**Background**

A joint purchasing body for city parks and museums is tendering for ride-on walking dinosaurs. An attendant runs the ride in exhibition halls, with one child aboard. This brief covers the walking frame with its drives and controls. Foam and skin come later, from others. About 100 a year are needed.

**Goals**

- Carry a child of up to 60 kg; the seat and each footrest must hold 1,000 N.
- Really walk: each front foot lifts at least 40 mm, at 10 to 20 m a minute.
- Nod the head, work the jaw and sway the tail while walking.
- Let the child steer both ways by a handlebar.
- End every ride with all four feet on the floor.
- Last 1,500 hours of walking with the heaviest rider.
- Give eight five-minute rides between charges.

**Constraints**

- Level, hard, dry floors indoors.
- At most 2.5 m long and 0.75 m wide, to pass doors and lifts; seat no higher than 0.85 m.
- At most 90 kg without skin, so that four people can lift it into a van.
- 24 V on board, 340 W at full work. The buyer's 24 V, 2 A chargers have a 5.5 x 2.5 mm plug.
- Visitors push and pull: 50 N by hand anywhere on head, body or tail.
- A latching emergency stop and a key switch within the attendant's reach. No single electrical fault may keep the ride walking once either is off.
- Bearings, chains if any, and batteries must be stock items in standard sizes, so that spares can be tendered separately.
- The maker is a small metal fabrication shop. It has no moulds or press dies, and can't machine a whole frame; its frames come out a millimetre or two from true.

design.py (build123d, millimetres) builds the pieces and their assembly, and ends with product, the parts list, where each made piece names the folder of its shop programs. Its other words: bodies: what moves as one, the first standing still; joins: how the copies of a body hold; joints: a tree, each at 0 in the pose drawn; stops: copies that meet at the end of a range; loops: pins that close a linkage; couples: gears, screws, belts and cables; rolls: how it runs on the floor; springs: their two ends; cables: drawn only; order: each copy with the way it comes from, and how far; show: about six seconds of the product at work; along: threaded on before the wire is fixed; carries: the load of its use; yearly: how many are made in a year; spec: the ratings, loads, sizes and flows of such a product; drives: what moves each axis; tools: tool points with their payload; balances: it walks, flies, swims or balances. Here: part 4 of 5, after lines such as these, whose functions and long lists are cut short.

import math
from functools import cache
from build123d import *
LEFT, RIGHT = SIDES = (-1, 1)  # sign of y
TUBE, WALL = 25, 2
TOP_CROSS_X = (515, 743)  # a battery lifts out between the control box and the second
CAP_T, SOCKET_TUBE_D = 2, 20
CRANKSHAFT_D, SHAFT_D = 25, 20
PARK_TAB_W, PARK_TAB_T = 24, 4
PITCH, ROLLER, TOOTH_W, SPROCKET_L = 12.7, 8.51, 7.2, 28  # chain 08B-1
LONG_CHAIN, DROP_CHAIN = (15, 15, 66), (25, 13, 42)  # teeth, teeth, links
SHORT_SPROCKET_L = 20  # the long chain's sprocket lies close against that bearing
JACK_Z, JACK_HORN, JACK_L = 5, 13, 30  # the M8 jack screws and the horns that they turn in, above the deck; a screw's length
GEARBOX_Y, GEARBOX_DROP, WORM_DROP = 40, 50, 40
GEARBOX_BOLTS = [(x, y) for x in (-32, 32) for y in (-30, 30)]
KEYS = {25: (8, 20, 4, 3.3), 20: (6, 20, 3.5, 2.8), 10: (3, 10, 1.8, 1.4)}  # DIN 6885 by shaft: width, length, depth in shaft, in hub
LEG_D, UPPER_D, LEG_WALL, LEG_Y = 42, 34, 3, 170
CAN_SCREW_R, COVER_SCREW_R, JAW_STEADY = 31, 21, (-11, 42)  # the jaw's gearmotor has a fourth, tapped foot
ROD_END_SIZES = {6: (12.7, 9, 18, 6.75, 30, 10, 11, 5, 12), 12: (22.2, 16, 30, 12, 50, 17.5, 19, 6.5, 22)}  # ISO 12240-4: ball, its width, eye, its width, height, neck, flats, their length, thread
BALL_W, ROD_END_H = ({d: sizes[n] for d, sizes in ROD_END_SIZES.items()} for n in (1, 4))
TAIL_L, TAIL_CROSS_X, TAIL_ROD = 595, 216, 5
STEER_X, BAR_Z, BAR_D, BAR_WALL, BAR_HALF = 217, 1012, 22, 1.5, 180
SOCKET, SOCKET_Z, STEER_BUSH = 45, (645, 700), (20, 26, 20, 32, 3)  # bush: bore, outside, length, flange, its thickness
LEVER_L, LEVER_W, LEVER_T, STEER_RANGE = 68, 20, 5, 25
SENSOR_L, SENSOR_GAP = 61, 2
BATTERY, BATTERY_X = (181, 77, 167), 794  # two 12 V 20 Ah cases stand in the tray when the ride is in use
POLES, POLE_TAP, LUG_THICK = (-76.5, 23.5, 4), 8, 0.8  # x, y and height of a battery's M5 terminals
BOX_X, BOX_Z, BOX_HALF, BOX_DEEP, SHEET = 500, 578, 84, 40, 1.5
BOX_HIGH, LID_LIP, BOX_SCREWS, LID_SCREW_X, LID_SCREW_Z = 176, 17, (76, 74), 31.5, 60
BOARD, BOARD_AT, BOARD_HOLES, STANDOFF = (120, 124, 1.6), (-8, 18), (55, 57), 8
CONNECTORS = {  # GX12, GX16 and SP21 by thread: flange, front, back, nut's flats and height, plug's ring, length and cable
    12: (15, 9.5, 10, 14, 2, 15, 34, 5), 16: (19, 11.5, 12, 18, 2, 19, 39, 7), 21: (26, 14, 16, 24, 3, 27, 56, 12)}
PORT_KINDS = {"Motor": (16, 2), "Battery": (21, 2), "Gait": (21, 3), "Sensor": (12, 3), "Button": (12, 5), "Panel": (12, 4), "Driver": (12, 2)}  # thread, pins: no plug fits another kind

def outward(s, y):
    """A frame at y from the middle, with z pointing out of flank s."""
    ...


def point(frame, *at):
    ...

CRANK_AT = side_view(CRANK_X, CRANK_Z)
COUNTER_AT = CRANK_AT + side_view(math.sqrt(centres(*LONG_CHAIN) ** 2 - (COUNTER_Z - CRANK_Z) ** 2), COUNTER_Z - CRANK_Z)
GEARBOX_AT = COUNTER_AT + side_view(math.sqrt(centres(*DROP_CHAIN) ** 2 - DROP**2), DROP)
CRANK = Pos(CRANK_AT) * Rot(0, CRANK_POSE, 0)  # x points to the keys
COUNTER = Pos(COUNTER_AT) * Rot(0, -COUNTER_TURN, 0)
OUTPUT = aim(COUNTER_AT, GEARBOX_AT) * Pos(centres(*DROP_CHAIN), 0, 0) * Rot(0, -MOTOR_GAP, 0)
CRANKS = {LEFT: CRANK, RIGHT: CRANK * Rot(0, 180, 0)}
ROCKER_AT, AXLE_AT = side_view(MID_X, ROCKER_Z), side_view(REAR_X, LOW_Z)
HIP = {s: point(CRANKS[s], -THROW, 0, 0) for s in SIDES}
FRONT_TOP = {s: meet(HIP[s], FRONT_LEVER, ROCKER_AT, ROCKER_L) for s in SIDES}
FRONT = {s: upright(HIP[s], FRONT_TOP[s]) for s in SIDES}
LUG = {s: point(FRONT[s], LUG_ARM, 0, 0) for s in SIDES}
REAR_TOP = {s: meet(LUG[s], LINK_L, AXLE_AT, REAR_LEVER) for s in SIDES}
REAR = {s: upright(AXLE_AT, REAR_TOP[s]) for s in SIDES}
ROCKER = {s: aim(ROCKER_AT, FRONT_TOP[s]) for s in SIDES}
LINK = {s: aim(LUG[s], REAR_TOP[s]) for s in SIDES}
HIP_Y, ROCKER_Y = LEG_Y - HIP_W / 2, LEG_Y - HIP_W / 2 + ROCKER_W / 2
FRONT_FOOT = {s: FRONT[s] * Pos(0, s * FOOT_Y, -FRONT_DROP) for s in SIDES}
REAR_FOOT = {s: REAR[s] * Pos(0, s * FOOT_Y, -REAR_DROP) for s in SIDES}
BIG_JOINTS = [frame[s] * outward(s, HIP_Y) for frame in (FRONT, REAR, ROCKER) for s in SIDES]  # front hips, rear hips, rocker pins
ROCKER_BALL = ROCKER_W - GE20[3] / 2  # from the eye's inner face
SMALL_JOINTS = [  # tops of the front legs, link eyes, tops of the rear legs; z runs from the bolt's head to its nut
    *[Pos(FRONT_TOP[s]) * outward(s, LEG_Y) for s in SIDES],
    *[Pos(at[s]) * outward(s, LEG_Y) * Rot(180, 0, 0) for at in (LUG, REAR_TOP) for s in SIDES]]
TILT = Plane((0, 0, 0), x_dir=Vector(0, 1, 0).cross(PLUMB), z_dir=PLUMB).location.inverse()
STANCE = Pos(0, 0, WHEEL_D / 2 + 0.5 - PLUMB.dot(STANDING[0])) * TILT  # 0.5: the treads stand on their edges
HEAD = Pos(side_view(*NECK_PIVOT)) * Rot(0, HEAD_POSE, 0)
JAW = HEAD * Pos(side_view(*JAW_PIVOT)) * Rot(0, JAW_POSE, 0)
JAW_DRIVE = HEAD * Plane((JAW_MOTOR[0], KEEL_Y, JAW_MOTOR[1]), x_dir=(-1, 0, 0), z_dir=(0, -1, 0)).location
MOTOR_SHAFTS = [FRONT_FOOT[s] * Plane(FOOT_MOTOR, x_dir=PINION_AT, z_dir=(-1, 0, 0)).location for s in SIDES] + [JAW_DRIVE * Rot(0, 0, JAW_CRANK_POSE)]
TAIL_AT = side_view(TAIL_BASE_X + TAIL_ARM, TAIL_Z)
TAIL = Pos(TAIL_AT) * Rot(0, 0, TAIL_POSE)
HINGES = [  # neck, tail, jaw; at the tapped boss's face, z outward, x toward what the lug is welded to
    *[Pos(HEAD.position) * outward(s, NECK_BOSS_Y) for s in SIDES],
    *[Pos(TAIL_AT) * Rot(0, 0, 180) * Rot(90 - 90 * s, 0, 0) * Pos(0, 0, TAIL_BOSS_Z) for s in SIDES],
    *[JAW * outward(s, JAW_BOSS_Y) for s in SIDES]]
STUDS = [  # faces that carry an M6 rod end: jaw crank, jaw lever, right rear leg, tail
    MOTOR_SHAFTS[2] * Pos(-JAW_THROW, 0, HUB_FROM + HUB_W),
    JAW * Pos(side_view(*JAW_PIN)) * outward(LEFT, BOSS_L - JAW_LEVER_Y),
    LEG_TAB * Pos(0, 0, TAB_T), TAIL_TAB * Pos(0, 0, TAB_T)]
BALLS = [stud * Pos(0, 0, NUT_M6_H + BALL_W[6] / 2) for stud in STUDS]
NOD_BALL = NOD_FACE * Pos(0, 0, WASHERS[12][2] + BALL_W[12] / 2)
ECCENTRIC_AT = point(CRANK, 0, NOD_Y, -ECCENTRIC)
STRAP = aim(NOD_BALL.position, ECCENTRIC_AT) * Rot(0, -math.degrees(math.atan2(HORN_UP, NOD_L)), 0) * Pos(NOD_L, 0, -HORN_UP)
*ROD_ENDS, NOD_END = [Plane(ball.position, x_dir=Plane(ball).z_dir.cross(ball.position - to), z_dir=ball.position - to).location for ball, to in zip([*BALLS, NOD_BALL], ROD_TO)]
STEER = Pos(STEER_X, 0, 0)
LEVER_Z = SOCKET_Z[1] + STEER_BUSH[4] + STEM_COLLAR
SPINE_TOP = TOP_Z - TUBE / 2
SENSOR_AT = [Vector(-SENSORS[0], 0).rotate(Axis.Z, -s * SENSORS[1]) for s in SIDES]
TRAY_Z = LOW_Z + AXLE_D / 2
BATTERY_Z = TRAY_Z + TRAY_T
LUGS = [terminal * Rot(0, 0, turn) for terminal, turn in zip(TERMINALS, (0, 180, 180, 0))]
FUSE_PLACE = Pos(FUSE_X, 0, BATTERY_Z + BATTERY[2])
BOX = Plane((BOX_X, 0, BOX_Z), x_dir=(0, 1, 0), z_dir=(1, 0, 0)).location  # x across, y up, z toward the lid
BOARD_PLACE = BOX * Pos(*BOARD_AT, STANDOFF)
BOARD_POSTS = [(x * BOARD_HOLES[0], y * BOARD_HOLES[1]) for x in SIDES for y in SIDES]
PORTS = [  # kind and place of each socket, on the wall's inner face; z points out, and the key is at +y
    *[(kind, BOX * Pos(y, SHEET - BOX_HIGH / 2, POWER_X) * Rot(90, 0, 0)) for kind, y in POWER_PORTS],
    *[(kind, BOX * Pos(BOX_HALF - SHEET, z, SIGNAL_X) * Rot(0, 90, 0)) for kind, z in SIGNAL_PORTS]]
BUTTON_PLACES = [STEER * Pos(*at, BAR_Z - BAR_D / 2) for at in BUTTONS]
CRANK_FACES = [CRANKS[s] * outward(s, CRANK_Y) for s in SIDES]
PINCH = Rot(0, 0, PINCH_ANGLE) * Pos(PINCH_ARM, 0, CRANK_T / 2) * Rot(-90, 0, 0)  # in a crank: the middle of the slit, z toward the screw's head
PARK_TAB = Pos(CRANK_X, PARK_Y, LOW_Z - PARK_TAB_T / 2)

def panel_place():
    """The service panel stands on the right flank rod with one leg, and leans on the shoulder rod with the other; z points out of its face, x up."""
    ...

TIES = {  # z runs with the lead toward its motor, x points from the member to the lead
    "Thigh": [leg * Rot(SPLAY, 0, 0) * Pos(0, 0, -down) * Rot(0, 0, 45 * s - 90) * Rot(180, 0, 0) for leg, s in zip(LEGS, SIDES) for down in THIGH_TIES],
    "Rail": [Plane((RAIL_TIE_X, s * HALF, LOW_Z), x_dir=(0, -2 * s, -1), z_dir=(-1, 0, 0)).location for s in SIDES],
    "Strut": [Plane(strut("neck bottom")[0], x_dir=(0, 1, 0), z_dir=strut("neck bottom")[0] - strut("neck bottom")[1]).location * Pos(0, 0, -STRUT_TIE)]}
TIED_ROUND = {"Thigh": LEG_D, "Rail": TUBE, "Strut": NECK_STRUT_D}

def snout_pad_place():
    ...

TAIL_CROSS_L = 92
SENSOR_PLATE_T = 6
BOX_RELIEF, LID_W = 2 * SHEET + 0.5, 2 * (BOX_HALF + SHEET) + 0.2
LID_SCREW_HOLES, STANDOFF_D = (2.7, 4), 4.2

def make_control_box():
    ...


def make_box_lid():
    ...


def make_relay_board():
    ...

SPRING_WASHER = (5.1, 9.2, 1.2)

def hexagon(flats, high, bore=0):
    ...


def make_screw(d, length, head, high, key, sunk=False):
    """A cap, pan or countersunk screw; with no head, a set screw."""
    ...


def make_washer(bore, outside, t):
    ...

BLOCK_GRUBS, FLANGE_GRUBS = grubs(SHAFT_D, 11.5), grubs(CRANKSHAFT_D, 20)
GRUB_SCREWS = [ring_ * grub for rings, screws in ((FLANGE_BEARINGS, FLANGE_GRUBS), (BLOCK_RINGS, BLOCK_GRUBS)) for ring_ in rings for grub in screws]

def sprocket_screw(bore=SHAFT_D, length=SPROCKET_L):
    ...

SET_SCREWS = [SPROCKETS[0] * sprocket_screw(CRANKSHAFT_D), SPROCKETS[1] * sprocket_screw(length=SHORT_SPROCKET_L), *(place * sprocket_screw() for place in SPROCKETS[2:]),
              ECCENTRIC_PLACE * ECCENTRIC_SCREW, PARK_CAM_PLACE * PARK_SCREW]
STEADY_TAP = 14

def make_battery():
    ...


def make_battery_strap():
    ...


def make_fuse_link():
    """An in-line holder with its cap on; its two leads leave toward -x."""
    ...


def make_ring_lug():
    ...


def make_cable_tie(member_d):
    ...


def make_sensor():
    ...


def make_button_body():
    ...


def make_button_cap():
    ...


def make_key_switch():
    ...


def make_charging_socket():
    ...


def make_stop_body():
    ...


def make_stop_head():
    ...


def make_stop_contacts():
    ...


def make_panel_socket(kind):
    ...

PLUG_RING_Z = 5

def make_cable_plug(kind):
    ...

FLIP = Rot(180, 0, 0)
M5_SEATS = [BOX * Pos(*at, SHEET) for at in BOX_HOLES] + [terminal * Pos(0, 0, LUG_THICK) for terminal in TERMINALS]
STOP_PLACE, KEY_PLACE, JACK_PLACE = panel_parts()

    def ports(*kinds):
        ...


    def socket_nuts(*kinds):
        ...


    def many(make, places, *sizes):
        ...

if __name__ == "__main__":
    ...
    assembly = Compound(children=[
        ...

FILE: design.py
        *many(make_sensor, [STEER * Pos(at) * Pos(0, 0, LEVER_Z - SENSOR_GAP) for at in SENSOR_AT]),  # Steering sensor
        *many(hexagon, [STEER * Pos(at) * Pos(0, 0, z) for at in SENSOR_AT for z in (SPINE_TOP + SENSOR_PLATE_T, SPINE_TOP - 4)]
              + [PARK_TAB * Pos(0, 0, z) for z in (PARK_TAB_T, -4)], 17, 4, 12),  # Sensor nut
        STANCE * BUTTON_PLACES[0] * make_button_body(),  # Start switch-1
        STANCE * BUTTON_PLACES[1] * make_button_body(),  # Stop switch-1
        STANCE * BUTTON_PLACES[2] * make_button_body(),  # Reverse switch-1
        STANCE * BUTTON_PLACES[0] * make_button_cap(),  # Start button-1
        STANCE * BUTTON_PLACES[1] * make_button_cap(),  # Stop button-1
        STANCE * BUTTON_PLACES[2] * make_button_cap(),  # Reverse button-1
        *many(hexagon, [place * Pos(0, 0, -CAP_T - 3) for place in BUTTON_PLACES], 14, 3, 12),  # Button nut

        *many(make_battery, [Pos(BATTERY_X, s * BATTERY[1] / 2, BATTERY_Z) for s in SIDES]),  # Battery
        STANCE * Pos(BATTERY_X, 0, TRAY_Z) * make_battery_strap(),  # Battery strap-1
        STANCE * FUSE_PLACE * make_fuse_link(),  # Fuse link-1
        *many(make_ring_lug, LUGS),  # Ring lug
        *many(make_washer, M5_SEATS, *SPRING_WASHER),  # Spring washer
        *many(make_screw, [seat * Pos(0, 0, SPRING_WASHER[2]) for seat in M5_SEATS], 5, 8, 9.5, 3.7, 2.5),  # Screw M5
        STANCE * BOX * make_control_box(),  # Control box-1
        STANCE * BOX * Pos(0, 0, BOX_DEEP + SHEET) * FLIP * make_box_lid(),  # Box lid-1
        *many(make_screw, [Pos(BOX_X + LID_SCREW_X, 0, BOX_Z + e * LID_SCREW_Z) * outward(s, LID_W / 2) for s in SIDES for e in SIDES], 3.5, 9.5, 6.6, 2.9, 2),  # Lid screw
        *many(make_washer, [BOARD_PLACE * Pos(*at, -STANDOFF) for at in BOARD_POSTS], 3, STANDOFF_D, STANDOFF),  # Standoff
        STANCE * BOARD_PLACE * make_relay_board(),  # Relay board-1
        *many(make_screw, [BOARD_PLACE * Pos(*at, BOARD[2]) for at in BOARD_POSTS], 3, 6, 5.6, 2.4, 1.8),  # Board screw
        *many(make_panel_socket, ports("Motor"), "Motor"),  # Motor socket
        *many(make_cable_plug, ports("Motor"), "Motor"),  # Motor plug
        *many(make_panel_socket, ports("Battery"), "Battery"),  # Battery socket
        *many(make_cable_plug, ports("Battery"), "Battery"),  # Battery plug
        *many(make_panel_socket, ports("Gait"), "Gait"),  # Gait socket
        *many(make_cable_plug, ports("Gait"), "Gait"),  # Gait plug
        *many(make_panel_socket, ports("Sensor"), "Sensor"),  # Sensor socket
        *many(make_cable_plug, ports("Sensor"), "Sensor"),  # Sensor plug
        *many(make_panel_socket, ports("Button"), "Button"),  # Button socket
        *many(make_cable_plug, ports("Button"), "Button"),  # Button plug
        *many(make_panel_socket, ports("Panel"), "Panel"),  # Panel socket
        *many(make_cable_plug, ports("Panel"), "Panel"),  # Panel plug
        *many(make_panel_socket, ports("Driver"), "Driver"),  # Driver socket
        *many(make_cable_plug, ports("Driver"), "Driver"),  # Driver plug
        *many(hexagon, socket_nuts("Sensor", "Button", "Panel", "Driver") + [JACK_PLACE * FLIP * Pos(0, 0, SHEET)], *CONNECTORS[12][3:5], 12),  # Socket nut
        *many(hexagon, socket_nuts("Motor"), *CONNECTORS[16][3:5], 16),  # Motor socket nut
        *many(hexagon, socket_nuts("Battery", "Gait"), *CONNECTORS[21][3:5], 21),  # Power socket nut
        *many(make_cable_tie, TIES["Thigh"], TIED_ROUND["Thigh"]),  # Thigh tie
        *many(make_cable_tie, TIES["Rail"], TIED_ROUND["Rail"]),  # Rail tie
        *many(make_cable_tie, TIES["Strut"], TIED_ROUND["Strut"]),  # Strut tie
        STANCE * STOP_PLACE * make_stop_body(),  # Emergency stop-1
        STANCE * STOP_PLACE * make_stop_head(),  # Emergency stop head-1
        STANCE * STOP_PLACE * make_stop_contacts(),  # Emergency stop contacts-1
        STANCE * STOP_PLACE * FLIP * Pos(0, 0, SHEET) * make_washer(22, 29, 6),  # Emergency stop nut-1
        STANCE * KEY_PLACE * make_key_switch(),  # Key switch-1
        STANCE * KEY_PLACE * FLIP * Pos(0, 0, SHEET) * hexagon(22, 3, 19),  # Key switch nut-1
        STANCE * JACK_PLACE * make_charging_socket(),  # Charging socket-1
    ])


# ---------------------------------------------------------------- product

GREY, S235, S355, C45, DC01, STAINLESS = "#858f99 paint", "mild steel S235", "structural steel S355", "steel C45", "steel DC01", "stainless steel 304"
UP, DOWN, FORE, AFT, OUT, IN = (0, 0, 1), (0, 0, -1), (-1, 0, 0), (1, 0, 0), (0, 1, 0), (0, -1, 0)  # OUT and IN as on the right flank
FLANKS = [(1, LEFT, "left"), (2, RIGHT, "right")]


def each(name, *numbers):
    return [f"{name}-{n}" for n in numbers]


def pair(name, k):
    return each(name, 2 * k - 1, 2 * k)


def xyz(vector):
    return [round(v, 4) for v in Vector(vector)]


def towards(frame, way):
    return xyz(point(frame, *way) - frame.position)


def spot(at):
    return xyz(point(STANCE, *at))


def heading(way):
    return towards(TILT, way)


def flank(s, way):
    return [way[0], s * way[1], way[2]]


def made(material, finish, *names):
    return {name: {"folder": name.lower().replace(" ", "_"), "material": material, "finish": finish} for name in names}


def bought(what, finish=None, material=None, grams=None, threads=None):
    return {word: value for word, value in (("bought", what), ("finish", finish), ("material", material), ("grams", grams), ("threads", threads)) if value}


def thread(male, d, pitch, start, end):
    return {"male": male, "d": d, "pitch": pitch, "from": xyz(start), "to": xyz(end)}


def panel_nut(what, d, pitch, high, material, grams):
    return bought(what, material, material, grams, [thread(False, d, pitch, (0, 0, 0), (0, 0, high))])


def sprocket(count, grams, bore=SHAFT_D, length=SPROCKET_L):
    screw = sprocket_screw(bore, length)
    return bought(f"sprocket 08B-1, {count} teeth, bore {bore}, keyway {KEYS[bore][0]}, {length} through the hub", GREY, C45, grams, [thread(False, 6, 1, screw.position, point(screw, 0, 0, 8.5))])


def grub_threads(screws):
    return [thread(False, 5, 0.8, grub.position, point(grub, 0, 0, 3.5)) for grub in screws]


def rings(name, what, inner, outer, finish="steel"):
    return {f"{name} {ring_} ring": bought(what, finish, BEARING_STEEL, grams) for ring_, grams in (("inner", inner), ("outer", outer))}


def connector(kind, what, material, finish, socket_grams, plug_grams):
    d, pins = PORT_KINDS[kind]
    front = CONNECTORS[d][1]
    return {f"{kind} socket": bought(f"keyed panel socket {what}, {pins} pins, with pigtail", finish, material, socket_grams, [thread(True, d, 1, (0, 0, 0), (0, 0, front))]),
            f"{kind} plug": bought(f"keyed cable plug {what}, {pins} pins", finish, material, plug_grams, [thread(False, d, 1, (0, 0, PLUG_RING_Z), (0, 0, front))])}


GAIT_UNIT = "worm gear motor 24 V 150 W, 50:1, 60 rpm, 15 N m"
FOOT_UNIT, JAW_UNIT = (f"wiper-type worm gear motor 24 V {watts} W, 40 rpm, {torque} N m" for watts, torque in ((30, 4), (22, 3)))
WHEEL_UNIT = "polyurethane castor wheel 90 x 36 on an iron centre, two sealed bearings, bore 12, 150 kg"
BLOCK_UNIT, FLANGE_BEARING_UNIT = "pillow block bearing KP004, bore 20, with grub screws", "flange bearing KFL005, bore 25, with grub screws"
ROD_END_UNIT, NOD_END_UNIT = (f"rod end SI{d}T/K, female M{d}, bore {d}" for d in (6, 12))
BUTTON_UNITS = {"Start": ("green", "normally open"), "Stop": ("red", "normally closed"), "Reverse": ("blue", "normally open")}
STOP_UNIT = "emergency stop switch 22 mm, red mushroom head 40, latching, twist to release, two positive-break contacts, 24 V 6 A"
SENSOR_UNIT = "inductive proximity sensor M12, NPN, normally open, 4 mm, 6 to 36 V, 300 mA"
BRONZE, BEARING_STEEL, RED = "sintered bronze SINT-A50, oil-soaked", "bearing steel 100Cr6", "#b23a48"

PIECES = {
    **made(S235, GREY, "Top rail", "Low rail", "Front post", "Middle post", "Rear post", "Front cross tube", "Cross tube", "Socket tube", "Tube cap", "Spine",
           "Steering socket", "Sensor plate", "Stop pin", "Anchor lug", "Motor plate", "Bearing pad", "Pedestal", "Footrest arm", "Footrest", "Footrest rib", "Footrest stay",
           "Seat", "Seat rib", "Seat lug", "Tray bar", "Battery tray", "Battery stop", "Box strap", "Hinge lug", "Pivot boss", "Link tab",
           "Neck hoop", "Chest hoop", "Belly hoop", "Rump ring", "Back arch", "Tray hanger", "Tail base ring", "Left shoulder rod", "Right shoulder rod",
           "Left flank rod", "Right flank rod", "Left belly rod", "Right belly rod", "Back rod", "Back tie", "Withers rod", "Croup rod", "Neck side strut", "Neck strut",
           "Upper tail strut", "Lower tail strut", "Short ring tie", "Long ring tie", "Long chest tie", "Short chest tie",
           "Front upper tube", "Rear upper tube", "Thigh", "Front shin", "Rear shin", "Hip lug", "Front fork top", "Rear fork top", "Fork cheek", "Motor cheek",
           "Rocker tube", "Link tube", "Clevis back", "Clevis lug", "Top block", "Eccentric", "Eccentric strap",
           "Axle gusset", "Rail pad", "Park tab", "Park cam", "Cross rod", "Arch prop", "Rump tie", "Head tie",
           "Skull hoop", "Muzzle hoop", "Snout loop", "Crown rod", "Cheek rod", "Throat rod", "Head plate", "Jaw loop", "Jaw eye", "Jaw bar", "Jaw lever",
           "Jaw brace", "Jaw crank", "Jaw rod", "Tail rod", "Tail ring", "Outer tail loop", "Inner tail loop", "Tail cross rod"),
    **made(S355, GREY, "Rear axle", "Rocker pin", "Crank", "Nod rod", "Hip boss", "Top boss", "Rocker eye", "Link eye"),
    **made(C45, GREY, "Crankshaft", "Countershaft", "Wheel gear", "Pinion"),
    **made(S235, "blackened steel", "Hip spacer"),
    **made("alloy steel 42CrMo4", "blackened steel", "Pivot spacer", "Wheel spacer"),
    **made("aluminium 6061-T6", f"{RED} paint", "Wheel hub"),
    **made("TPU", f"{RED} plastic", "Wheel tyre"),
    **made("aluminium 5052-H32", GREY, "Control box", "Box lid"),
    **made(DC01, GREY, "Service panel"),
    **made(STAINLESS, "stainless steel", "Steering stem", "Steering lever", "Lever lug", "Steering post", "Handlebar", "Button plate"),
    **made("spring steel", GREY, "Centring spring"),
    **made("PA12", "white plastic", "Snout pad"),
    **made("FR4", "green plastic", "Relay board"),
    "Gait gearbox": bought(GAIT_UNIT, GREY, "aluminium A380", 1900, [thread(False, 6, 1, (x, y, GEARBOX_DROP), (x, y, GEARBOX_DROP - 12)) for x, y in GEARBOX_BOLTS]),
    "Gait motor": bought(GAIT_UNIT, GREY, "steel", 2400),
    "Gait shaft": bought(GAIT_UNIT, "steel", C45, 430),
    "Foot gearmotor": bought(FOOT_UNIT, GREY, "aluminium A380", 1200),
    "Foot motor shaft": bought(FOOT_UNIT, "steel", C45, 40),
    "Foot terminal block": bought(FOOT_UNIT, "black plastic", "PA6", 8),
    "Jaw gearmotor": bought(JAW_UNIT, GREY, "aluminium A380", 950, [thread(False, 5, 0.8, (*JAW_STEADY, 0), (*JAW_STEADY, -STEADY_TAP))]),
    "Jaw motor shaft": bought(JAW_UNIT, "steel", C45, 40),
    "Jaw terminal block": bought(JAW_UNIT, "black plastic", "PA6", 8),
    "Pillow block": bought(BLOCK_UNIT, GREY, "zinc", 190),
    "Pillow block ring": bought(BLOCK_UNIT, "steel", BEARING_STEEL, 42, grub_threads(BLOCK_GRUBS)),
    "Flange bearing": bought(FLANGE_BEARING_UNIT, GREY, "zinc", 190),
    "Flange bearing ring": bought(FLANGE_BEARING_UNIT, "steel", BEARING_STEEL, 53, grub_threads(FLANGE_GRUBS)),
    "Wheel centre": bought(WHEEL_UNIT, f"{RED} paint", "cast iron", 620),
    "Wheel tread": bought(WHEEL_UNIT, f"{RED} plastic", "polyurethane 95 Shore A", 105),
    "Wheel bearings": bought(WHEEL_UNIT, "steel", BEARING_STEEL, 95),
    "Crank sprocket": sprocket(LONG_CHAIN[0], 300, CRANKSHAFT_D),
    "Sprocket": sprocket(LONG_CHAIN[1], 262, length=SHORT_SPROCKET_L),
    "Large sprocket": sprocket(DROP_CHAIN[0], 620),
    "Motor sprocket": sprocket(DROP_CHAIN[1], 220),
    "Long chain": bought(f"roller chain 08B-1, simplex, {LONG_CHAIN[2]} pitches with joining link", "blackened steel", "steel", 585),
    "Drop chain": bought(f"roller chain 08B-1, simplex, {DROP_CHAIN[2]} pitches with joining link", "blackened steel", "steel", 372),
    "Crank key": bought("parallel key DIN6885 A 8 x 7 x 20, steel C45", "steel", C45, 8),
    "Shaft key": bought("parallel key DIN6885 A 6 x 6 x 20, steel C45", "steel", C45, 5.3),
    "Motor key": bought("parallel key DIN6885 A 3 x 3 x 10, steel C45", "steel", C45, 0.7),
    **rings("Hip", "ball bearing 6005-2RS C3, 25 x 47 x 12", 26, 54, GREY),
    **{f"Wheel {ring_} ring": bought("BEARING 6903") for ring_ in ("inner", "outer")},
    **rings("Eccentric", "ball bearing 6911-2RS C3, 55 x 80 x 13", 62, 123),
    **rings("Rocker", "spherical plain bearing GE20C, PTFE lined, 20 x 35 x 16", 34, 31),
    **rings("Pivot", "spherical plain bearing GE12C, PTFE lined, 12 x 22 x 10", 9, 8),
    "Hinge bush": bought("flanged sintered bush 8 x 12 x 8, flange 16 x 2", "bronze", BRONZE, 4.5),
    "Steering bush": bought("flanged sintered bush 20 x 26 x 20, flange 32 x 3", "bronze", BRONZE, 34),
    "Shoulder screw": bought("shoulder screw 8 x 10, M6, ISO 7379, 12.9", GREY, "alloy steel 42CrMo4", 11.1, [thread(True, 6, 1, (0, 0, -2.6), (0, 0, -11))]),
    "Circlip": bought("shaft circlip DIN 471 10 x 1, groove 9.6 x 1.1", "blackened steel", "spring steel", 0.4) | {"flexible": True},
    **{name: bought(unit, GREY, "steel", grams, [thread(False, d, pitch, (0, 0, -ROD_END_H[d]), (0, 0, ROD_END_SIZES[d][-1] - ROD_END_H[d]))])
       for name, unit, d, pitch, grams in (("Rod end", ROD_END_UNIT, 6, 1, 19.6), ("Nod rod end", NOD_END_UNIT, 12, 1.75, 84))},
    "Rod end ball": bought(ROD_END_UNIT, "steel", BEARING_STEEL, 5.4),
    "Nod rod end ball": bought(NOD_END_UNIT, "steel", BEARING_STEEL, 26),
    **{name: bought(size, GREY) for name, size in {
        "Gearbox bolt": "ISO4017 M6x16", "Pad bolt": "ISO4017 M8x30", "Pedestal bolt": "ISO4017 M8x35", "Jack screw": f"ISO4017 M8x{JACK_L}", "Jam nut M8": "ISO4035 M8", "Head plate screw": "ISO7045 M5x16",
        "Washer M6": "ISO7089 M6", "Washer M8": "ISO7089 M8", "Washer M12": "ISO7089 M12",
        "Lock nut M8": "ISO7040 M8", "Lock nut M12": "ISO7040 M12", "Lock nut M16": "ISO7040 M16", "Jam nut M6": "ISO4035 M6", "Jam nut M12": "ISO4035 M12",
        "Stud nut": "ISO4032 M6", "Stud screw": "ISO4762 M6x20", "Seat screw": "ISO4762 M6x10", "Motor screw": "ISO4762 M5x30", "Pinch screw": "ISO4762 M8x20", "Gear screw": "ISO10642 M5x25"}.items()},
    **{name: bought(f"hexagon head bolt M12 x {length} with plain shank, ISO 4014, 8.8", GREY, "bolt steel 23MnB4", grams, [thread(True, 12, 1.75, (0, 0, 30 - length), (0, 0, -length))])
       for name, length, grams in (("Pivot bolt", 80, 85), ("Front axle bolt", 90, 94), ("Nod bolt", 50, 58))},
    "Washer M16": bought("hardened washer M16, EN 14399-6, 17 x 30 x 4, 300 HV", GREY, C45, 15),
    "Shim": bought("shim ring 12 x 18 x 1, steel, DIN 988", "steel", "steel strip, cold rolled", 1.1),
    "Set screw": bought("ISO4026 M6x8"),
    "Grub screw": bought("ISO4026 M5x5"),
    "Screw M5": bought("ISO7045 M5x8"),
    "Spring washer": bought("spring lock washer M5, DIN 127 B, 5.1 x 9.2 x 1.2", "zinc steel", "zinc steel", 0.36),
    "Board screw": bought("ISO7045 M3x6"),
    "Lid screw": bought("TAPPING 3.5x9.5"),
    "Standoff": bought("STANDOFF M3x8"),
    "Battery": bought("sealed lead-acid battery 12 V 20 Ah, 181 x 77 x 167", "#6f7880 plastic", "ABS", 5700,
                      [thread(False, 5, 0.8, *((POLES[0], s * POLES[1], BATTERY[2] + POLES[2] - z) for z in (0, POLE_TAP))) for s in SIDES]),
    "Battery strap": bought("hook-and-loop strap 25 x 800, woven nylon", "#6f7880 plastic", "fabric", 14),
    "Fuse link": bought("in-line fuse holder with cap and 4 mm2 leads, with blade fuse 30 A, 32 V", "black plastic", "PA6", 22),
    "Ring lug": bought("insulated crimp lug M5 for 4 to 6 mm2 wire, 48 A", "yellow plastic", "copper", 2),
    **{f"{name} tie": bought(f"nylon zip tie {length} long, 4.8 wide, 220 N", "#6f7880 plastic", "PA66", length / 140) | {"flexible": True}
       for name, length in (("Thigh", 200), ("Rail", 160), ("Strut", 120))},
    "Bar plug": bought("ribbed rubber plug for round tube of 19 bore", "black rubber", "rubber", 4),
    **{f"{name} sensor": bought(f"{SENSOR_UNIT}, lead {metres} m", "nickel", "brass", 35, [thread(True, 12, 1, (0, 0, -56), (0, 0, -6))]) for name, metres in (("Steering", 0.5), ("Park", 1))},
    "Sensor nut": panel_nut("sensor nut M12 x 1", 12, 1, 4, "brass", 4.5),
    **{f"{name} {part}": bought(f"{colour} push button switch 12 mm, {contact}, 2 A", *more) for name, (colour, contact) in BUTTON_UNITS.items()
       for part, more in (("switch", ("black plastic", "PA6", 4, [thread(True, 12, 0.75, (0, 0, -12), (0, 0, 0))])), ("button", (f"{colour} plastic", "PA6", 0.4)))},
    "Button nut": panel_nut("panel nut M12 x 0.75", 12, 0.75, 3, "brass", 1.4),
    **connector("Motor", "GX16, 7 A", "zinc", "nickel", 10, 18),
    **{name: entry for kind in ("Battery", "Gait") for name, entry in connector(kind, "SP21, 30 A", "PA66", "black plastic", 16, 24).items()},
    **{name: entry for kind in ("Sensor", "Button", "Panel", "Driver") for name, entry in connector(kind, "GX12, 5 A", "zinc", "nickel", 5, 10).items()},
    "Motor socket nut": panel_nut("panel nut M16 x 1", 16, 1, CONNECTORS[16][4], "brass", 1.3),
    "Power socket nut": panel_nut("panel nut M21 x 1", 21, 1, CONNECTORS[21][4], "PA6", 0.5),
    "Emergency stop": bought(STOP_UNIT, "yellow plastic", "PA6", 12, [thread(True, 22, 1.5, (0, 0, -13), (0, 0, 0))]),
    "Emergency stop head": bought(STOP_UNIT, "red plastic", "PA6", 14),
    "Emergency stop contacts": bought(STOP_UNIT, "black plastic", "PA6", 29),
    "Emergency stop nut": panel_nut("ring nut M22 x 1.5", 22, 1.5, 6, "PA6", 2),
    "Key switch": bought("key switch 19 mm, on-off, two separate contacts, 2 A", "chrome", "zinc", 30, [thread(True, 19, 1, (0, 0, -14), (0, 0, 0))]),
    "Key switch nut": panel_nut("panel nut M19 x 1", 19, 1, 3, "brass", 3.4),
    "Charging socket": bought("charging jack 5.5 x 2.5 with break contact, 24 V 5 A, for a 12 mm hole", "black plastic", "PA6", 2.6, [thread(True, 12, 1, (0, 0, -14), (0, 0, 0))]),
    "Socket nut": panel_nut("panel nut M12 x 1", 12, 1, CONNECTORS[12][4], "brass", 1),
}


# A weldment is a list of rows: the copy, the way it is laid on from, and what it is welded to. Steel is MIG welded, stainless TIG.

def both(name, way, *onto):
    """The rows of a left and a right copy; a name without a number means the copy on the same flank."""
    return [(f"{name}-{k}", flank(s, way), *(other if other[-1].isdigit() else f"{other}-{k}" for other in onto)) for k, s, _ in FLANKS]


TOP_RAILS, LOW_RAILS = pair("Top rail", 1), pair("Low rail", 1)
CAGE = [
    ("Front post-1", UP),
    *[(copy, OUT, "Front post-1") for copy in pair("Front cross tube", 1)],
    ("Front post-2", OUT, *pair("Front cross tube", 1)),
    *both("Top rail", AFT, "Front post"), *both("Low rail", AFT, "Front post"),
    *both("Socket tube", IN, "Top rail"),
    ("Steering socket-1", UP, *pair("Socket tube", 1)),
    ("Spine-1", DOWN, "Front cross tube-1", "Steering socket-1"),
    ("Sensor plate-1", UP, "Spine-1", "Steering socket-1"),
    *both("Stop pin", UP, "Sensor plate-1"), ("Anchor lug-1", UP, "Spine-1"),
    ("Cross tube-5", [[520, 0, 0]], *TOP_RAILS),
    *[(copy, [[500, 0, 0]], top, low) for copy, top, low in zip(pair("Middle post", 1), TOP_RAILS, LOW_RAILS)],
    *[(f"Cross tube-{n}", [[400, 0, 0]], *rails) for n, rails in ((1, TOP_RAILS), (3, LOW_RAILS), (4, LOW_RAILS))],
    *[(copy, [[100, 0, 0]], rail) for copy, rail in zip(pair("Rear post", 1), TOP_RAILS)], ("Cross tube-2", [[60, 0, 0]], *TOP_RAILS),
    ("Rear axle-1", (1, 0, -1), *LOW_RAILS, *pair("Rear post", 1)),
    *both("Axle gusset", DOWN, "Rear axle-1", "Low rail"), *both("Rail pad", DOWN, "Low rail"), ("Park tab-1", IN, "Low rail-2"),
    *[(f"Tube cap-{2 * row + k}", way, f"{tube_}-{k}") for row, (way, tube_) in enumerate(((UP, "Front post"), (DOWN, "Front post"), (AFT, "Top rail"))) for k in (1, 2)],
    *both("Rocker pin", OUT, "Middle post"), *both("Bearing pad", AFT, "Front post", "Low rail"), *both("Box strap", IN, "Top rail", "Low rail"),
    *both("Pedestal", UP, *pair("Cross tube", 2)),
    ("Motor plate-1", UP, *TOP_RAILS),
    ("Footrest arm-1", DOWN, *LOW_RAILS), *both("Footrest", UP, "Footrest arm-1"), *both("Footrest rib", DOWN, "Footrest arm-1", "Footrest"),
    *[(copy, (0, s, 1), "Footrest arm-1", f"Middle post-{k}") for k, s, _ in FLANKS for copy in pair("Footrest stay", k)],
    ("Tray bar-1", UP, *LOW_RAILS),
    ("Battery tray-1", [[0, 0, 5], [350, 0, 0]], "Tray bar-1", "Rear axle-1"), *[(copy, [[0, 0, 60], [300, 0, 0]], "Battery tray-1") for copy in pair("Battery stop", 1)],
    *[(lug, UP, f"Cross tube-{k}") for k in (1, 2) for lug in pair("Seat lug", k)],
    ("Rump ring-1", [[200, 0, 0]], *pair("Tube cap", 3)),
    ("Tray hanger-1", UP, "Battery tray-1"),
    ("Upper tail strut-1", (1, 0, 0.2), "Cross tube-2", "Tray hanger-1"), ("Lower tail strut-1", AFT, "Battery tray-1"),
    ("Croup rod-1", AFT, "Rump ring-1"), ("Tail base ring-1", AFT, "Upper tail strut-1", "Lower tail strut-1", "Croup rod-1"),
    *[(copy, AFT, "Tail base ring-1") for copy in pair("Hinge lug", 2)],
    ("Chest hoop-1", FORE), *both("Long chest tie", FORE, "Front post", "Chest hoop-1"),
    *both("Short chest tie", FORE, "Front cross tube-2", "Chest hoop-1"), ("Short chest tie-3", FORE, "Front cross tube-1", "Chest hoop-1"),
    *both("Neck side strut", FORE, "Front post"), *both("Neck strut", FORE, "Front cross tube"),
    ("Neck hoop-1", FORE, *pair("Neck side strut", 1), *pair("Neck strut", 1)), *both("Hinge lug", OUT, "Neck hoop-1"),
    *both("Short ring tie", (0, 1, 1), "Top rail"), *both("Long ring tie", (0, 1, -1), "Low rail"),
    ("Cross rod-1", UP, "Motor plate-1"), *both("Arch prop", UP, "Cross rod-1"),
    ("Back arch-1", UP, *TOP_RAILS), ("Back arch-2", UP, *TOP_RAILS, *pair("Arch prop", 1)), ("Rump tie-1", (0.52, -0.85, 0), "Rump ring-1", "Tray hanger-1")]
CONTOUR = [
    *[(f"Belly hoop-{k}", [[0, s * 55, 0], [100, 0, 0], [0, s * 250, 0]], f"Short ring tie-{k}", f"Long ring tie-{k}", *each("Belly hoop", *range(1, k))) for k, s, _ in FLANKS],
    *[(f"{side.title()} {name} rod-1", flank(s, way), "Neck hoop-1", "Chest hoop-1", f"Belly hoop-{k}", "Rump ring-1", "Tail base ring-1", *more)
      for name, way, more in (("shoulder", (0, 1, 1), ["Tray hanger-1"]), ("flank", OUT, []), ("belly", (0, 1, -1), [])) for k, s, side in FLANKS],
    ("Back tie-1", UP, "Belly hoop-1"), ("Back rod-1", UP, "Neck hoop-1", "Chest hoop-1", *pair("Back arch", 1), "Back tie-1"), ("Withers rod-1", (0, -1, 1), "Top rail-1", "Back rod-1"),
    ("Service panel-1", towards(panel_place(), UP), "Right flank rod-1", "Right shoulder rod-1")]
SEAT_WELDS = [("Seat-1", UP), *both("Seat rib", DOWN, "Seat-1")]
HOOPS = ["Skull hoop-1", "Muzzle hoop-1"]
HEAD_WELDS = [(copy, towards(HEAD, way), *onto) for copy, way, *onto in [
    ("Skull hoop-1", UP), ("Head plate-1", FORE, HOOPS[0]), *both("Pivot boss", AFT, HOOPS[0]),
    ("Crown rod-1", FORE, HOOPS[0]), ("Head tie-1", (0, -1, 1), "Head plate-1", "Crown rod-1"), *both("Cheek rod", FORE, HOOPS[0]),
    ("Muzzle hoop-1", FORE, "Crown rod-1", *pair("Cheek rod", 1)), *[(copy, FORE, HOOPS[1]) for copy in pair("Pivot boss", 3)],
    *both("Throat rod", OUT, *HOOPS), ("Snout loop-1", UP, *HOOPS)]]
JAW_WELDS = [(copy, towards(JAW, way), *onto) for copy, way, *onto in [
    ("Jaw loop-1", UP), *both("Jaw eye", AFT, "Jaw loop-1"), ("Jaw bar-1", UP, "Jaw loop-1"), ("Jaw lever-1", UP, "Jaw bar-1"),
    ("Pivot boss-7", (1, 0, 1), "Jaw lever-1"), ("Jaw brace-1", UP, "Jaw loop-1", "Pivot boss-7")]]
TAIL_WELDS = [
    ("Inner tail loop-1", UP), ("Outer tail loop-1", [towards(TAIL, (TAIL_L, 0, 0))], "Inner tail loop-1"),
    ("Tail cross rod-1", [[0, 0, TAIL_CROSS_L]], "Outer tail loop-1"), ("Tail cross rod-2", [towards(TAIL, (0, TAIL_CROSS_L, 0))], "Inner tail loop-1", "Tail cross rod-1"),
    ("Tail ring-1", [towards(TAIL, (TAIL_L, 0, 0))], "Inner tail loop-1", "Outer tail loop-1"),
    *[(copy, FORE, "Tail ring-1") for copy in pair("Pivot boss", 2)], ("Link tab-2", OUT, "Tail ring-1")]
HANDLEBAR_WELDS = [
    ("Steering stem-1", UP), ("Steering lever-1", [[0, 0, 80]], "Steering stem-1"), ("Lever lug-1", UP, "Steering lever-1"),
    ("Steering post-1", UP, "Steering stem-1"), ("Handlebar-1", UP, "Steering post-1"), ("Button plate-1", DOWN, "Handlebar-1")]


def front_leg_welds(k, s):
    up, down, aft, fore = (towards(FRONT[s], way) for way in (UP, DOWN, AFT, FORE))
    return [(f"Hip boss-{k}", UP), *[(lug, aft, f"Hip boss-{k}") for lug in pair("Hip lug", k)],
            (f"Front upper tube-{k}", up, f"Hip boss-{k}"), (f"Top boss-{k}", up, f"Front upper tube-{k}"),
            (f"Thigh-{k}", down, f"Hip boss-{k}"), (f"Front shin-{k}", down, f"Thigh-{k}"), (f"Front fork top-{k}", down, f"Front shin-{k}"),
            (f"Fork cheek-{k}", fore, f"Front fork top-{k}"), (f"Motor cheek-{k}", aft, f"Front fork top-{k}")]


def rear_leg_welds(k, s):
    up, down = towards(REAR[s], UP), towards(REAR[s], DOWN)
    return [(f"Hip boss-{k + 2}", UP), (f"Rear upper tube-{k}", up, f"Hip boss-{k + 2}"), (f"Top block-{k}", up, f"Rear upper tube-{k}"),
            (f"Thigh-{k + 2}", down, f"Hip boss-{k + 2}"), (f"Rear shin-{k}", down, f"Thigh-{k + 2}"), (f"Rear fork top-{k}", down, f"Rear shin-{k}"),
            *[(cheek, way, f"Rear fork top-{k}") for cheek, way in zip(pair("Fork cheek", k + 1), (IN, OUT))],
            *[("Link tab-1", AFT, "Rear upper tube-2")] * (s == RIGHT)]


def link_welds(kind, k, clevis, frame):
    way = towards(frame, AFT)
    return [(f"{kind} eye-{k}", UP), (f"{kind} tube-{k}", way, f"{kind} eye-{k}"), (f"Clevis back-{clevis}", way, f"{kind} tube-{k}"),
            *[(lug, way, f"Clevis back-{clevis}") for lug in pair("Clevis lug", clevis)]]


def rocker_welds(k, s):
    return link_welds("Rocker", k, k, ROCKER[s])


def long_link_welds(k, s):
    return link_welds("Link", k, k + 2, LINK[s])


WELDS = CAGE + CONTOUR + SEAT_WELDS + HEAD_WELDS + JAW_WELDS + TAIL_WELDS + HANDLEBAR_WELDS + [
    row for k, s, _ in FLANKS for welds in (front_leg_welds, rear_leg_welds, rocker_welds, long_link_welds) for row in welds(k, s)]
PRESSED = [
    *[(ring_, f"Hip boss-{j}") for j in (1, 2, 3, 4) for ring_ in pair("Hip outer ring", j)],
    *[two for k in (1, 2) for two in zip(pair("Wheel outer ring", k), (f"Wheel hub-{k}", f"Wheel gear-{k}"))],
    *zip(pair("Rocker outer ring", 1), pair("Rocker eye", 1)),
    *zip(each("Pivot outer ring", *range(1, 7)), pair("Top boss", 1) + pair("Link eye", 1) + pair("Top block", 1)),
    ("Eccentric inner ring-1", "Eccentric-1"), ("Eccentric outer ring-1", "Eccentric strap-1"),
    *zip(each("Hinge bush", *range(1, 7)), each("Hinge lug", 1, 2, 3, 4) + pair("Jaw eye", 1)),
    *[(bush, "Steering socket-1") for bush in pair("Steering bush", 1)],
    *[(plug, "Handlebar-1") for plug in pair("Bar plug", 1)],
    *[(standoff, "Control box-1") for standoff in each("Standoff", 1, 2, 3, 4)]]
TIED = [*[(tie, f"Thigh-{k}") for k in (1, 2) for tie in pair("Thigh tie", k)], *zip(pair("Rail tie", 1), LOW_RAILS), ("Strut tie-1", "Neck strut-2")]
STRAPPED = [("Battery strap-1", copy) for copy in ("Battery tray-1", *pair("Battery", 1))]


# ---------------------------------------------------------------- what moves as one

def welded(rows):
    return [row[0] for row in rows]


def on_bolt(j):
    return [*pair("Pivot spacer", j), *pair("Shim", j), *(f"{name}-{j}" for name in ("Pivot inner ring", "Pivot bolt", "Washer M12", "Lock nut M12"))]


def rear_wheel(k):
    return [f"Wheel centre-{k}", f"Wheel tread-{k}"]


def motor_screws(n):
    return each("Motor screw", 3 * n - 2, 3 * n - 1, 3 * n)


def gear_screws(n):
    return each("Gear screw", 3 * n - 2, 3 * n - 1, 3 * n)


GEARMOTORS = {1: ("Foot gearmotor-1", "Foot motor shaft-1"), 2: ("Foot gearmotor-2", "Foot motor shaft-2"), 3: ("Jaw gearmotor-1", "Jaw motor shaft-1")}
TERMINAL_BLOCKS = {1: "Foot terminal block-1", 2: "Foot terminal block-2", 3: "Jaw terminal block-1"}


def motor_shaft(n):
    return [GEARMOTORS[n][1], f"Motor key-{n}", f"Circlip-{n}"]


def stud(n):
    return [f"{name}-{n}" for name in ("Rod end ball", "Stud nut", "Stud screw")]


def rod_ends(*numbers):
    return each("Rod end", *numbers) + each("Jam nut M6", *numbers)

BODIES = {
    "frame": ["Front post-1"],
    "crankshaft": ["Crankshaft-1", "Crank sprocket-1", "Eccentric-1", "Eccentric inner ring-1", "Park cam-1", *each("Set screw", 1, 5, 6),
                   *(copy for name in ("Grub screw", "Hip inner ring", "Crank key") for copy in each(name, 1, 2, 3, 4)),
                   *(copy for name in ("Crank", "Pinch screw", "Flange bearing ring", "Hip spacer", "Washer M16", "Lock nut M16") for copy in pair(name, 1))],
    "countershaft": ["Countershaft-1", "Sprocket-1", "Large sprocket-1", *pair("Shaft key", 1), *each("Set screw", 2, 3), *each("Grub screw", 5, 6, 7, 8), *pair("Pillow block ring", 1)],
    "gait motor shaft": ["Gait shaft-1", "Shaft key-3", "Motor sprocket-1", "Set screw-4"],
    "nod rod": ["Eccentric strap-1", "Eccentric outer ring-1", "Nod rod-1", "Nod rod end-1", "Jam nut M12-1", "Washer M12-11", "Lock nut M12-11"],
    "head": [*welded(HEAD_WELDS), "Snout pad-1", "Jaw gearmotor-1", TERMINAL_BLOCKS[3], *motor_screws(3), "Head plate screw-1", *each("Shoulder screw", 1, 2, 5, 6),
             "Nod bolt-1", "Nod rod end ball-1", *each("Washer M12", 12, 13), "Lock nut M12-12"],
    "jaw crank": [*motor_shaft(3), "Jaw crank-1", *stud(1)],
    "jaw rod": ["Jaw rod-1", *rod_ends(1, 2)],
    "jaw": [*welded(JAW_WELDS), *pair("Hinge bush", 3), *stud(2)],
    "tail rod": ["Tail rod-1", *rod_ends(3, 4)],
    "tail": [*welded(TAIL_WELDS), *pair("Shoulder screw", 2), *stud(4)],
    "handlebar": [*welded(HANDLEBAR_WELDS), "Washer M16-7", "Lock nut M16-7", *pair("Bar plug", 1), *each("Button nut", 1, 2, 3), *(f"{name} {part}-1" for name in BUTTON_UNITS for part in ("switch", "button"))],
    **{f"{side} {name}": copies for k, s, side in FLANKS for name, copies in {
        "front leg": [*welded(front_leg_welds(k, s)), *pair("Hip outer ring", k), f"Pivot outer ring-{k}", *on_bolt(k + 2), f"Foot gearmotor-{k}", TERMINAL_BLOCKS[k], *motor_screws(k),
                      f"Front axle bolt-{k}", f"Washer M12-{k + 6}", f"Lock nut M12-{k + 6}", *pair("Wheel inner ring", k), *pair("Wheel spacer", k), *pair("Shim", k + 6), *pair("Thigh tie", k)],
        "rear leg": [*welded(rear_leg_welds(k, s)), *pair("Hip outer ring", k + 2), f"Pivot outer ring-{k + 4}", *stud(3) * (s == RIGHT),
                     f"Pivot bolt-{k + 6}", f"Washer M12-{k + 8}", f"Lock nut M12-{k + 8}", f"Wheel bearings-{k}", *pair("Shim", k + 8)],
        "rocker": [*welded(rocker_welds(k, s)), f"Rocker outer ring-{k}", *on_bolt(k)],
        "link": [*welded(long_link_welds(k, s)), f"Pivot outer ring-{k + 2}", *on_bolt(k + 4)],
        "front wheel": [f"Wheel hub-{k}", f"Wheel tyre-{k}", *pair("Wheel outer ring", k), f"Wheel gear-{k}", *gear_screws(k)],
        "pinion": [*motor_shaft(k), f"Pinion-{k}"],
        "rear wheel": rear_wheel(k)}.items()},
}


# Only the steering has stops. The other swings end at the dead centres of the crank that works them; hinges that aren't named here turn all round.
RANGES = {"left rocker": [-0.5, 12.5], "right rocker": [-12.5, 0.5], "left link": [-6.5, 17.5], "right link": [-16, 8], "left rear hip": [-7.5, 16], "right rear hip": [-16, 7.5],
          "neck": [-28.5, 0.5], "jaw": [-0.5, 30.5], "tail": [-7.5, 18.5], "steering": [-STEER_RANGE, STEER_RANGE]}


def hinge(name, on, moves, at, axis=OUT):
    return {"name": name, "type": "hinge", "on": on, "moves": moves, "at": spot(at), "axis": heading(axis), **({"range": RANGES[name]} if name in RANGES else {})}


def on_flank(at, s, y=LEG_Y):
    return at + Vector(0, s * y, 0)


JOINTS = [
    hinge("gait", "frame", "crankshaft", CRANK_AT),
    hinge("countershaft", "frame", "countershaft", COUNTER_AT),
    hinge("gait motor", "frame", "gait motor shaft", GEARBOX_AT),
    *[joint for k, s, side in FLANKS for joint in (
        hinge(f"{side} front hip", "crankshaft", f"{side} front leg", on_flank(HIP[s], s)),
        hinge(f"{side} rocker", "frame", f"{side} rocker", on_flank(ROCKER_AT, s, HIP_Y + ROCKER_BALL)),
        hinge(f"{side} link", f"{side} front leg", f"{side} link", on_flank(LUG[s], s)),
        hinge(f"{side} rear hip", "frame", f"{side} rear leg", on_flank(AXLE_AT, s)),
        hinge(f"{side} front wheel", f"{side} front leg", f"{side} front wheel", FRONT_FOOT[s].position, towards(FRONT[s], AFT)),
        hinge(f"{side} foot motor", f"{side} front leg", f"{side} pinion", MOTOR_SHAFTS[k - 1].position, towards(FRONT[s], AFT)),
        hinge(f"{side} rear wheel", f"{side} rear leg", f"{side} rear wheel", REAR_FOOT[s].position))],
    hinge("eccentric", "crankshaft", "nod rod", ECCENTRIC_AT),
    hinge("neck", "frame", "head", HEAD.position),
    hinge("jaw motor", "head", "jaw crank", JAW_DRIVE.position),
    hinge("jaw rod", "jaw crank", "jaw rod", BALLS[0].position),
    hinge("jaw", "head", "jaw", JAW.position),
    {"name": "tail rod", "type": "ball", "on": "right rear leg", "moves": "tail rod", "at": spot(BALLS[2].position), "axis": heading(BALLS[3].position - BALLS[2].position)},
    hinge("tail", "frame", "tail", TAIL_AT, UP),
    hinge("steering", "frame", "handlebar", (STEER_X, 0, SOCKET_Z[1]), UP),
]
LOOPS = [
    *[{"between": [f"{side} {link}", f"{side} {leg} leg"], "type": "ball", "at": spot(on_flank(top[s], s))}
      for _, s, side in FLANKS for link, leg, top in (("rocker", "front", FRONT_TOP), ("link", "rear", REAR_TOP))],
    *[{"between": [f"{name} rod", body], "type": "ball", "at": spot(ball.position)} for name, body, ball in (("jaw", "jaw", BALLS[1]), ("nod", "head", NOD_BALL), ("tail", "tail", BALLS[3]))],
]


# ---------------------------------------------------------------- order of assembly

def put(way, *copies, travel=40):
    """A step. The way is a direction, or a list of straight moves from the place outward."""
    return {"put": list(copies), **({"path": [heading(move) for move in way]} if isinstance(way[0], list) else {"from": heading(way), "travel": travel})}


def group(name, *steps):
    return {"group": name, "steps": list(steps)}


def weld_up(rows):
    return [put(way, copy) for copy, way, *_ in rows]


def bearing(kind, n):
    return f"{kind} inner ring-{n}", f"{kind} outer ring-{n}"


def hip_bearings(j):
    inward, outward_ = (towards(BIG_JOINTS[j - 1], way) for way in (DOWN, UP))
    return [put(inward, *bearing("Hip", 2 * j - 1)), put(outward_, f"Hip spacer-{j}", travel=60), put(outward_, *bearing("Hip", 2 * j))]


def pivot_bearing(j):
    head, nut = (towards(SMALL_JOINTS[j - 1], way) for way in (DOWN, UP))
    return [put(nut, *bearing("Pivot", j)), put(head, f"Pivot spacer-{2 * j - 1}"), put(nut, f"Pivot spacer-{2 * j}")]


def nut_on(size, j, way):
    return [put(way, f"Washer {size}-{j}"), put(way, f"Lock nut {size}-{j}")]


def shims(j, way):
    return put(way, *pair("Shim", j))


def bolt_through(j, shim_way, nut_way=None):
    return [shims(j, shim_way), put(towards(SMALL_JOINTS[j - 1], DOWN), f"Pivot bolt-{j}", travel=90), *nut_on("M12", j, nut_way or towards(SMALL_JOINTS[j - 1], UP))]


def jack_screws(k, s):
    """Each gets its jam nut and comes in from its pedestal's flank, the front one past the middle post."""
    return [step for n, way, back in ((2 * k - 1, AFT, -70), (2 * k, FORE, 26)) for step in (
        group(f"jack screw {n}", put(UP, f"Jack screw-{n}"), put(way, f"Jam nut M8-{n}")), put([[back, 0, 0], [0, s * 250, 0]], f"@jack screw {n}"))]


def set_screw(n):
    return put(towards(SET_SCREWS[n - 1], UP), f"Set screw-{n}")


def keyed_hub(key, hub, screw, shaft, way, travel):
    return [put(towards(shaft, AFT), key, travel=10), put(way, hub, travel=travel), set_screw(screw)]


def bearing_unit(name, n, grubs_, way, travel):
    return [put(way, f"{name}-{n}", f"{name} ring-{n}", travel=travel), *[put(towards(GRUB_SCREWS[g - 1], UP), f"Grub screw-{g}") for g in grubs_]]


def rod_end(n):
    way = towards(ROD_ENDS[n - 1], UP)
    return [put(way, f"Jam nut M6-{n}"), put(way, f"Rod end-{n}", f"Rod end ball-{n}")]


def screw_stud(n, nut_from):
    return [put(nut_from, f"Stud nut-{n}", travel=20), put(towards(STUDS[n - 1], UP), f"Stud screw-{n}", travel=22)]


def hinge_bushes(*numbers):
    return [put(towards(HINGES[n - 1], DOWN), f"Hinge bush-{n}", travel=12) for n in numbers]


def shoulder_screws(*numbers):
    return [put(towards(HINGES[n - 1], UP), f"Shoulder screw-{n}") for n in numbers]


def numbered(names):
    return [f"{name}-{names[:n].count(name)}" for n, name in enumerate(names, 1)]


PORT_SOCKETS, PORT_PLUGS = (numbered([f"{kind} {part}" for kind, _ in PORTS]) for part in ("socket", "plug"))
PORT_NUTS = numbered([{12: "Socket nut", 16: "Motor socket nut", 21: "Power socket nut"}[PORT_KINDS[kind][0]] for kind, _ in PORTS])


def sensor_steps(sensor, n):
    return [group(f"sensor {n}", put(UP, sensor), put(UP, f"Sensor nut-{2 * n - 1}")), put(UP, f"@sensor {n}", travel=70), put(DOWN, f"Sensor nut-{2 * n}")]


def flank_steps(k, s, side):
    """The front leg goes on with its rocker; the rear leg goes on with its link, which then swings down between the front leg's lugs."""
    aft, fore, out = towards(FRONT[s], AFT), towards(FRONT[s], FORE), flank(s, OUT)
    return [
        group(f"{side} front wheel", put(UP, f"Wheel hub-{k}"), put(fore, f"Wheel tyre-{k}"), put(fore, *bearing("Wheel", 2 * k - 1)), put(aft, f"Wheel gear-{k}"),
              put(aft, *gear_screws(k)), put(aft, *bearing("Wheel", 2 * k)), put(fore, f"Wheel spacer-{2 * k - 1}"), put(aft, f"Wheel spacer-{2 * k}")),
        group(f"{side} foot motor", put(UP, *GEARMOTORS[k], TERMINAL_BLOCKS[k]), put(towards(MOTOR_SHAFTS[k - 1], AFT), f"Motor key-{k}", travel=10),
              put(fore, f"Pinion-{k}"), put(fore, f"Circlip-{k}")),
        group(f"{side} rocker", *weld_up(rocker_welds(k, s)), put(out, *bearing("Rocker", k))),
        group(f"{side} front leg", *weld_up(front_leg_welds(k, s)), *hip_bearings(k), *pivot_bearing(k),
              put(towards(FRONT[s], DOWN), f"@{side} front wheel", travel=100), shims(k + 6, towards(FRONT[s], DOWN)), put(fore, f"Front axle bolt-{k}", travel=100), *nut_on("M12", k + 6, aft),
              put(aft, f"@{side} foot motor"), put(aft, *motor_screws(k), travel=60), put(AFT, f"@{side} rocker", travel=60), *bolt_through(k, UP)),
        group(f"{side} link", *weld_up(long_link_welds(k, s)), *pivot_bearing(k + 2)),
        group(f"{side} rear leg", *weld_up(rear_leg_welds(k, s)), *hip_bearings(k + 2), *pivot_bearing(k + 4),
              put(towards(REAR[s], DOWN), *rear_wheel(k), f"Wheel bearings-{k}", travel=100), shims(k + 8, towards(REAR[s], DOWN)),
              put(out, f"Pivot bolt-{k + 6}", travel=90), *nut_on("M12", k + 8, flank(s, IN)), put(FORE, f"@{side} link", travel=60), *bolt_through(k + 4, UP)),
        put(towards(CRANKS[s], AFT), f"Crank key-{k}", travel=10), put(out, f"Crank-{k}"), put(towards(CRANK_FACES[k - 1] * PINCH, UP), f"Pinch screw-{k}"),
        put(out, f"@{side} front leg", travel=120), *nut_on("M16", k, out), *nut_on("M16", k + 4, out),
        put(out, f"@{side} rear leg", travel=120) | {"turn": {"at": spot(AXLE_AT), "axis": heading(OUT), "angle": 5}}, *nut_on("M16", k + 2, out),
        *bolt_through(k + 2, DOWN, [[0, -s * 26, 0], [20, 0, 60], [0, s * 120, 0]])]


HATCH_X = (BOX_X + BOX_DEEP + SHEET + TOP_CROSS_X[1] - TUBE / 2) / 2 + 1.5
PANEL_OUT, PANEL_IN = (towards(panel_place(), way) for way in (UP, DOWN))
# Screws that have no lock nut, jam nut or spring washer are set with medium thread locker.
# The M12 bolts of the six pivots and four axles are drawn to 40 N m, about 17 kN, once their forks are shimmed.
# The jack screws set the countershaft square and its chain taut; then the blocks are bolted down, and all four screws are run up to them and locked.
ORDER = [
    *weld_up(CAGE),
    put(UP, "Steering bush-1"), put(DOWN, "Steering bush-2"), *hinge_bushes(1, 2, 3, 4),

    group("gait motor", put(UP, "Gait gearbox-1", "Gait motor-1", "Gait shaft-1"), *keyed_hub("Shaft key-3", "Motor sprocket-1", 4, OUTPUT, IN, 40)),
    put([[0, 0, -62], [-200, 0, 0], [0, 0, -300]], "@gait motor"), put(UP, *each("Washer M6", 1, 2, 3, 4), travel=20), put(UP, *each("Gearbox bolt", 1, 2, 3, 4), travel=20),
    group("countershaft", put(UP, "Countershaft-1"), *keyed_hub("Shaft key-2", "Large sprocket-1", 3, COUNTER, OUT, 120), *bearing_unit("Pillow block", 1, (5, 6), IN, 60),
          *keyed_hub("Shaft key-1", "Sprocket-1", 2, COUNTER, IN, 40), *bearing_unit("Pillow block", 2, (7, 8), OUT, 40)),
    put([[0, 0, JACK_HORN + 2], [-200, 0, 0], [0, -280, 0]], "@countershaft"), put(DOWN, *each("Washer M8", 9, 10, 11, 12), travel=80), put(DOWN, *each("Pedestal bolt", 1, 2, 3, 4), travel=100),
    *[step for name in ("Washer M8", "Lock nut M8") for step in (put([[0, 0, 70], [0, -250, 0]], *pair(name, 3)), put(UP, *pair(name, 4), travel=25))],
    *[step for k, s, _ in FLANKS for step in jack_screws(k, s)],
    group("crankshaft", put(UP, "Crankshaft-1"), *keyed_hub("Crank key-4", "Eccentric-1", 5, CRANK, OUT, 180),
          put(OUT, *bearing("Eccentric", 1), travel=180), put(OUT, "Eccentric strap-1", travel=180), put(OUT, "Park cam-1", travel=110), set_screw(6),
          *keyed_hub("Crank key-3", "Crank sprocket-1", 1, CRANK, IN, 110), *bearing_unit("Flange bearing", 1, (1, 2), IN, 80), *bearing_unit("Flange bearing", 2, (3, 4), OUT, 80)),
    put([[95, 0, 0], [0, -280, 0]], "@crankshaft"),
    *[step for k, s, _ in FLANKS for step in (*[put([[0, -s * 9, 0], [70, 0, 0], [0, s * 120, 0]], *pair(name, k)) for name in ("Washer M8", "Lock nut M8")], put(flank(s, OUT), *pair("Pad bolt", k)))],
    group("park sensor", put(UP, "Park sensor-1"), put(DOWN, "Sensor nut-6")), put(DOWN, "@park sensor", travel=70), put([[0, 0, 31], [70, 0, 0], [0, 150, 0]], "Sensor nut-5"),
    {"put": ["Drop chain-1"], "in_place": "wound"}, {"put": ["Long chain-1"], "in_place": "wound"},

    group("control box", put(UP, "Control box-1"), put(FORE, *each("Standoff", 1, 2, 3, 4)),
          *[step for (_, place), socket, nut in zip(PORTS, PORT_SOCKETS, PORT_NUTS) for step in (put(towards(place, DOWN), socket, travel=20), put(towards(place, UP), nut))]),
    put([[30, 0, 0], [0, -250, 0]], "@control box"), *[put([[55, 0, 0], [0, 0, 250]], *each(name, 1, 2, 3, 4)) for name in ("Spring washer", "Screw M5")],

    *[step for row in FLANKS for step in flank_steps(*row)],

    group("handlebar", *weld_up(HANDLEBAR_WELDS), *[put(UP, f"{name} switch-1", f"{name} button-1") for name in BUTTON_UNITS], put(DOWN, *each("Button nut", 1, 2, 3))),
    *sensor_steps("Steering sensor-1", 1), *sensor_steps("Steering sensor-2", 2),
    put(UP, "@handlebar", travel=120), *nut_on("M16", 7, DOWN), put(IN, "Centring spring-1"),

    group("jaw", *weld_up(JAW_WELDS), *hinge_bushes(5, 6)),
    group("jaw rod", put(UP, "Jaw rod-1"), *rod_end(1), *rod_end(2)),
    group("head", *weld_up(HEAD_WELDS), put(towards(HEAD * snout_pad_place(), FORE), "Snout pad-1", travel=60),
          put([[0, 3.5, 0], towards(HEAD, (-80, 0, 0)), [0, -12, 0], towards(HEAD, (0, 0, -140))], *GEARMOTORS[3], TERMINAL_BLOCKS[3]), put(OUT, *motor_screws(3), travel=31), put(IN, "Head plate screw-1", travel=20),
          put(towards(MOTOR_SHAFTS[2], AFT), "Motor key-3", travel=10), put(IN, "Jaw crank-1", travel=16), put(IN, "Circlip-3", travel=10),
          put(towards(HEAD, DOWN), "@jaw", travel=120), *shoulder_screws(5, 6), put(IN, "@jaw rod", travel=60), *screw_stud(1, UP), *screw_stud(2, UP)),
    group("nod rod", put(UP, "Nod rod-1"), put(towards(STRAP, FORE), "Jam nut M12-1"), put(towards(STRAP, FORE), "Nod rod end-1", "Nod rod end ball-1")),
    put(towards(STRAP, FORE), "@nod rod", travel=340), *nut_on("M12", 11, towards(STRAP, AFT)),
    put(FORE, "@head", travel=100), *shoulder_screws(1, 2), put(towards(STRAP, UP), "Washer M12-13", travel=50), put(IN, "Nod bolt-1", travel=60), *nut_on("M12", 12, OUT),

    group("tail", *weld_up(TAIL_WELDS)), put(AFT, "@tail", travel=60), *shoulder_screws(3, 4),
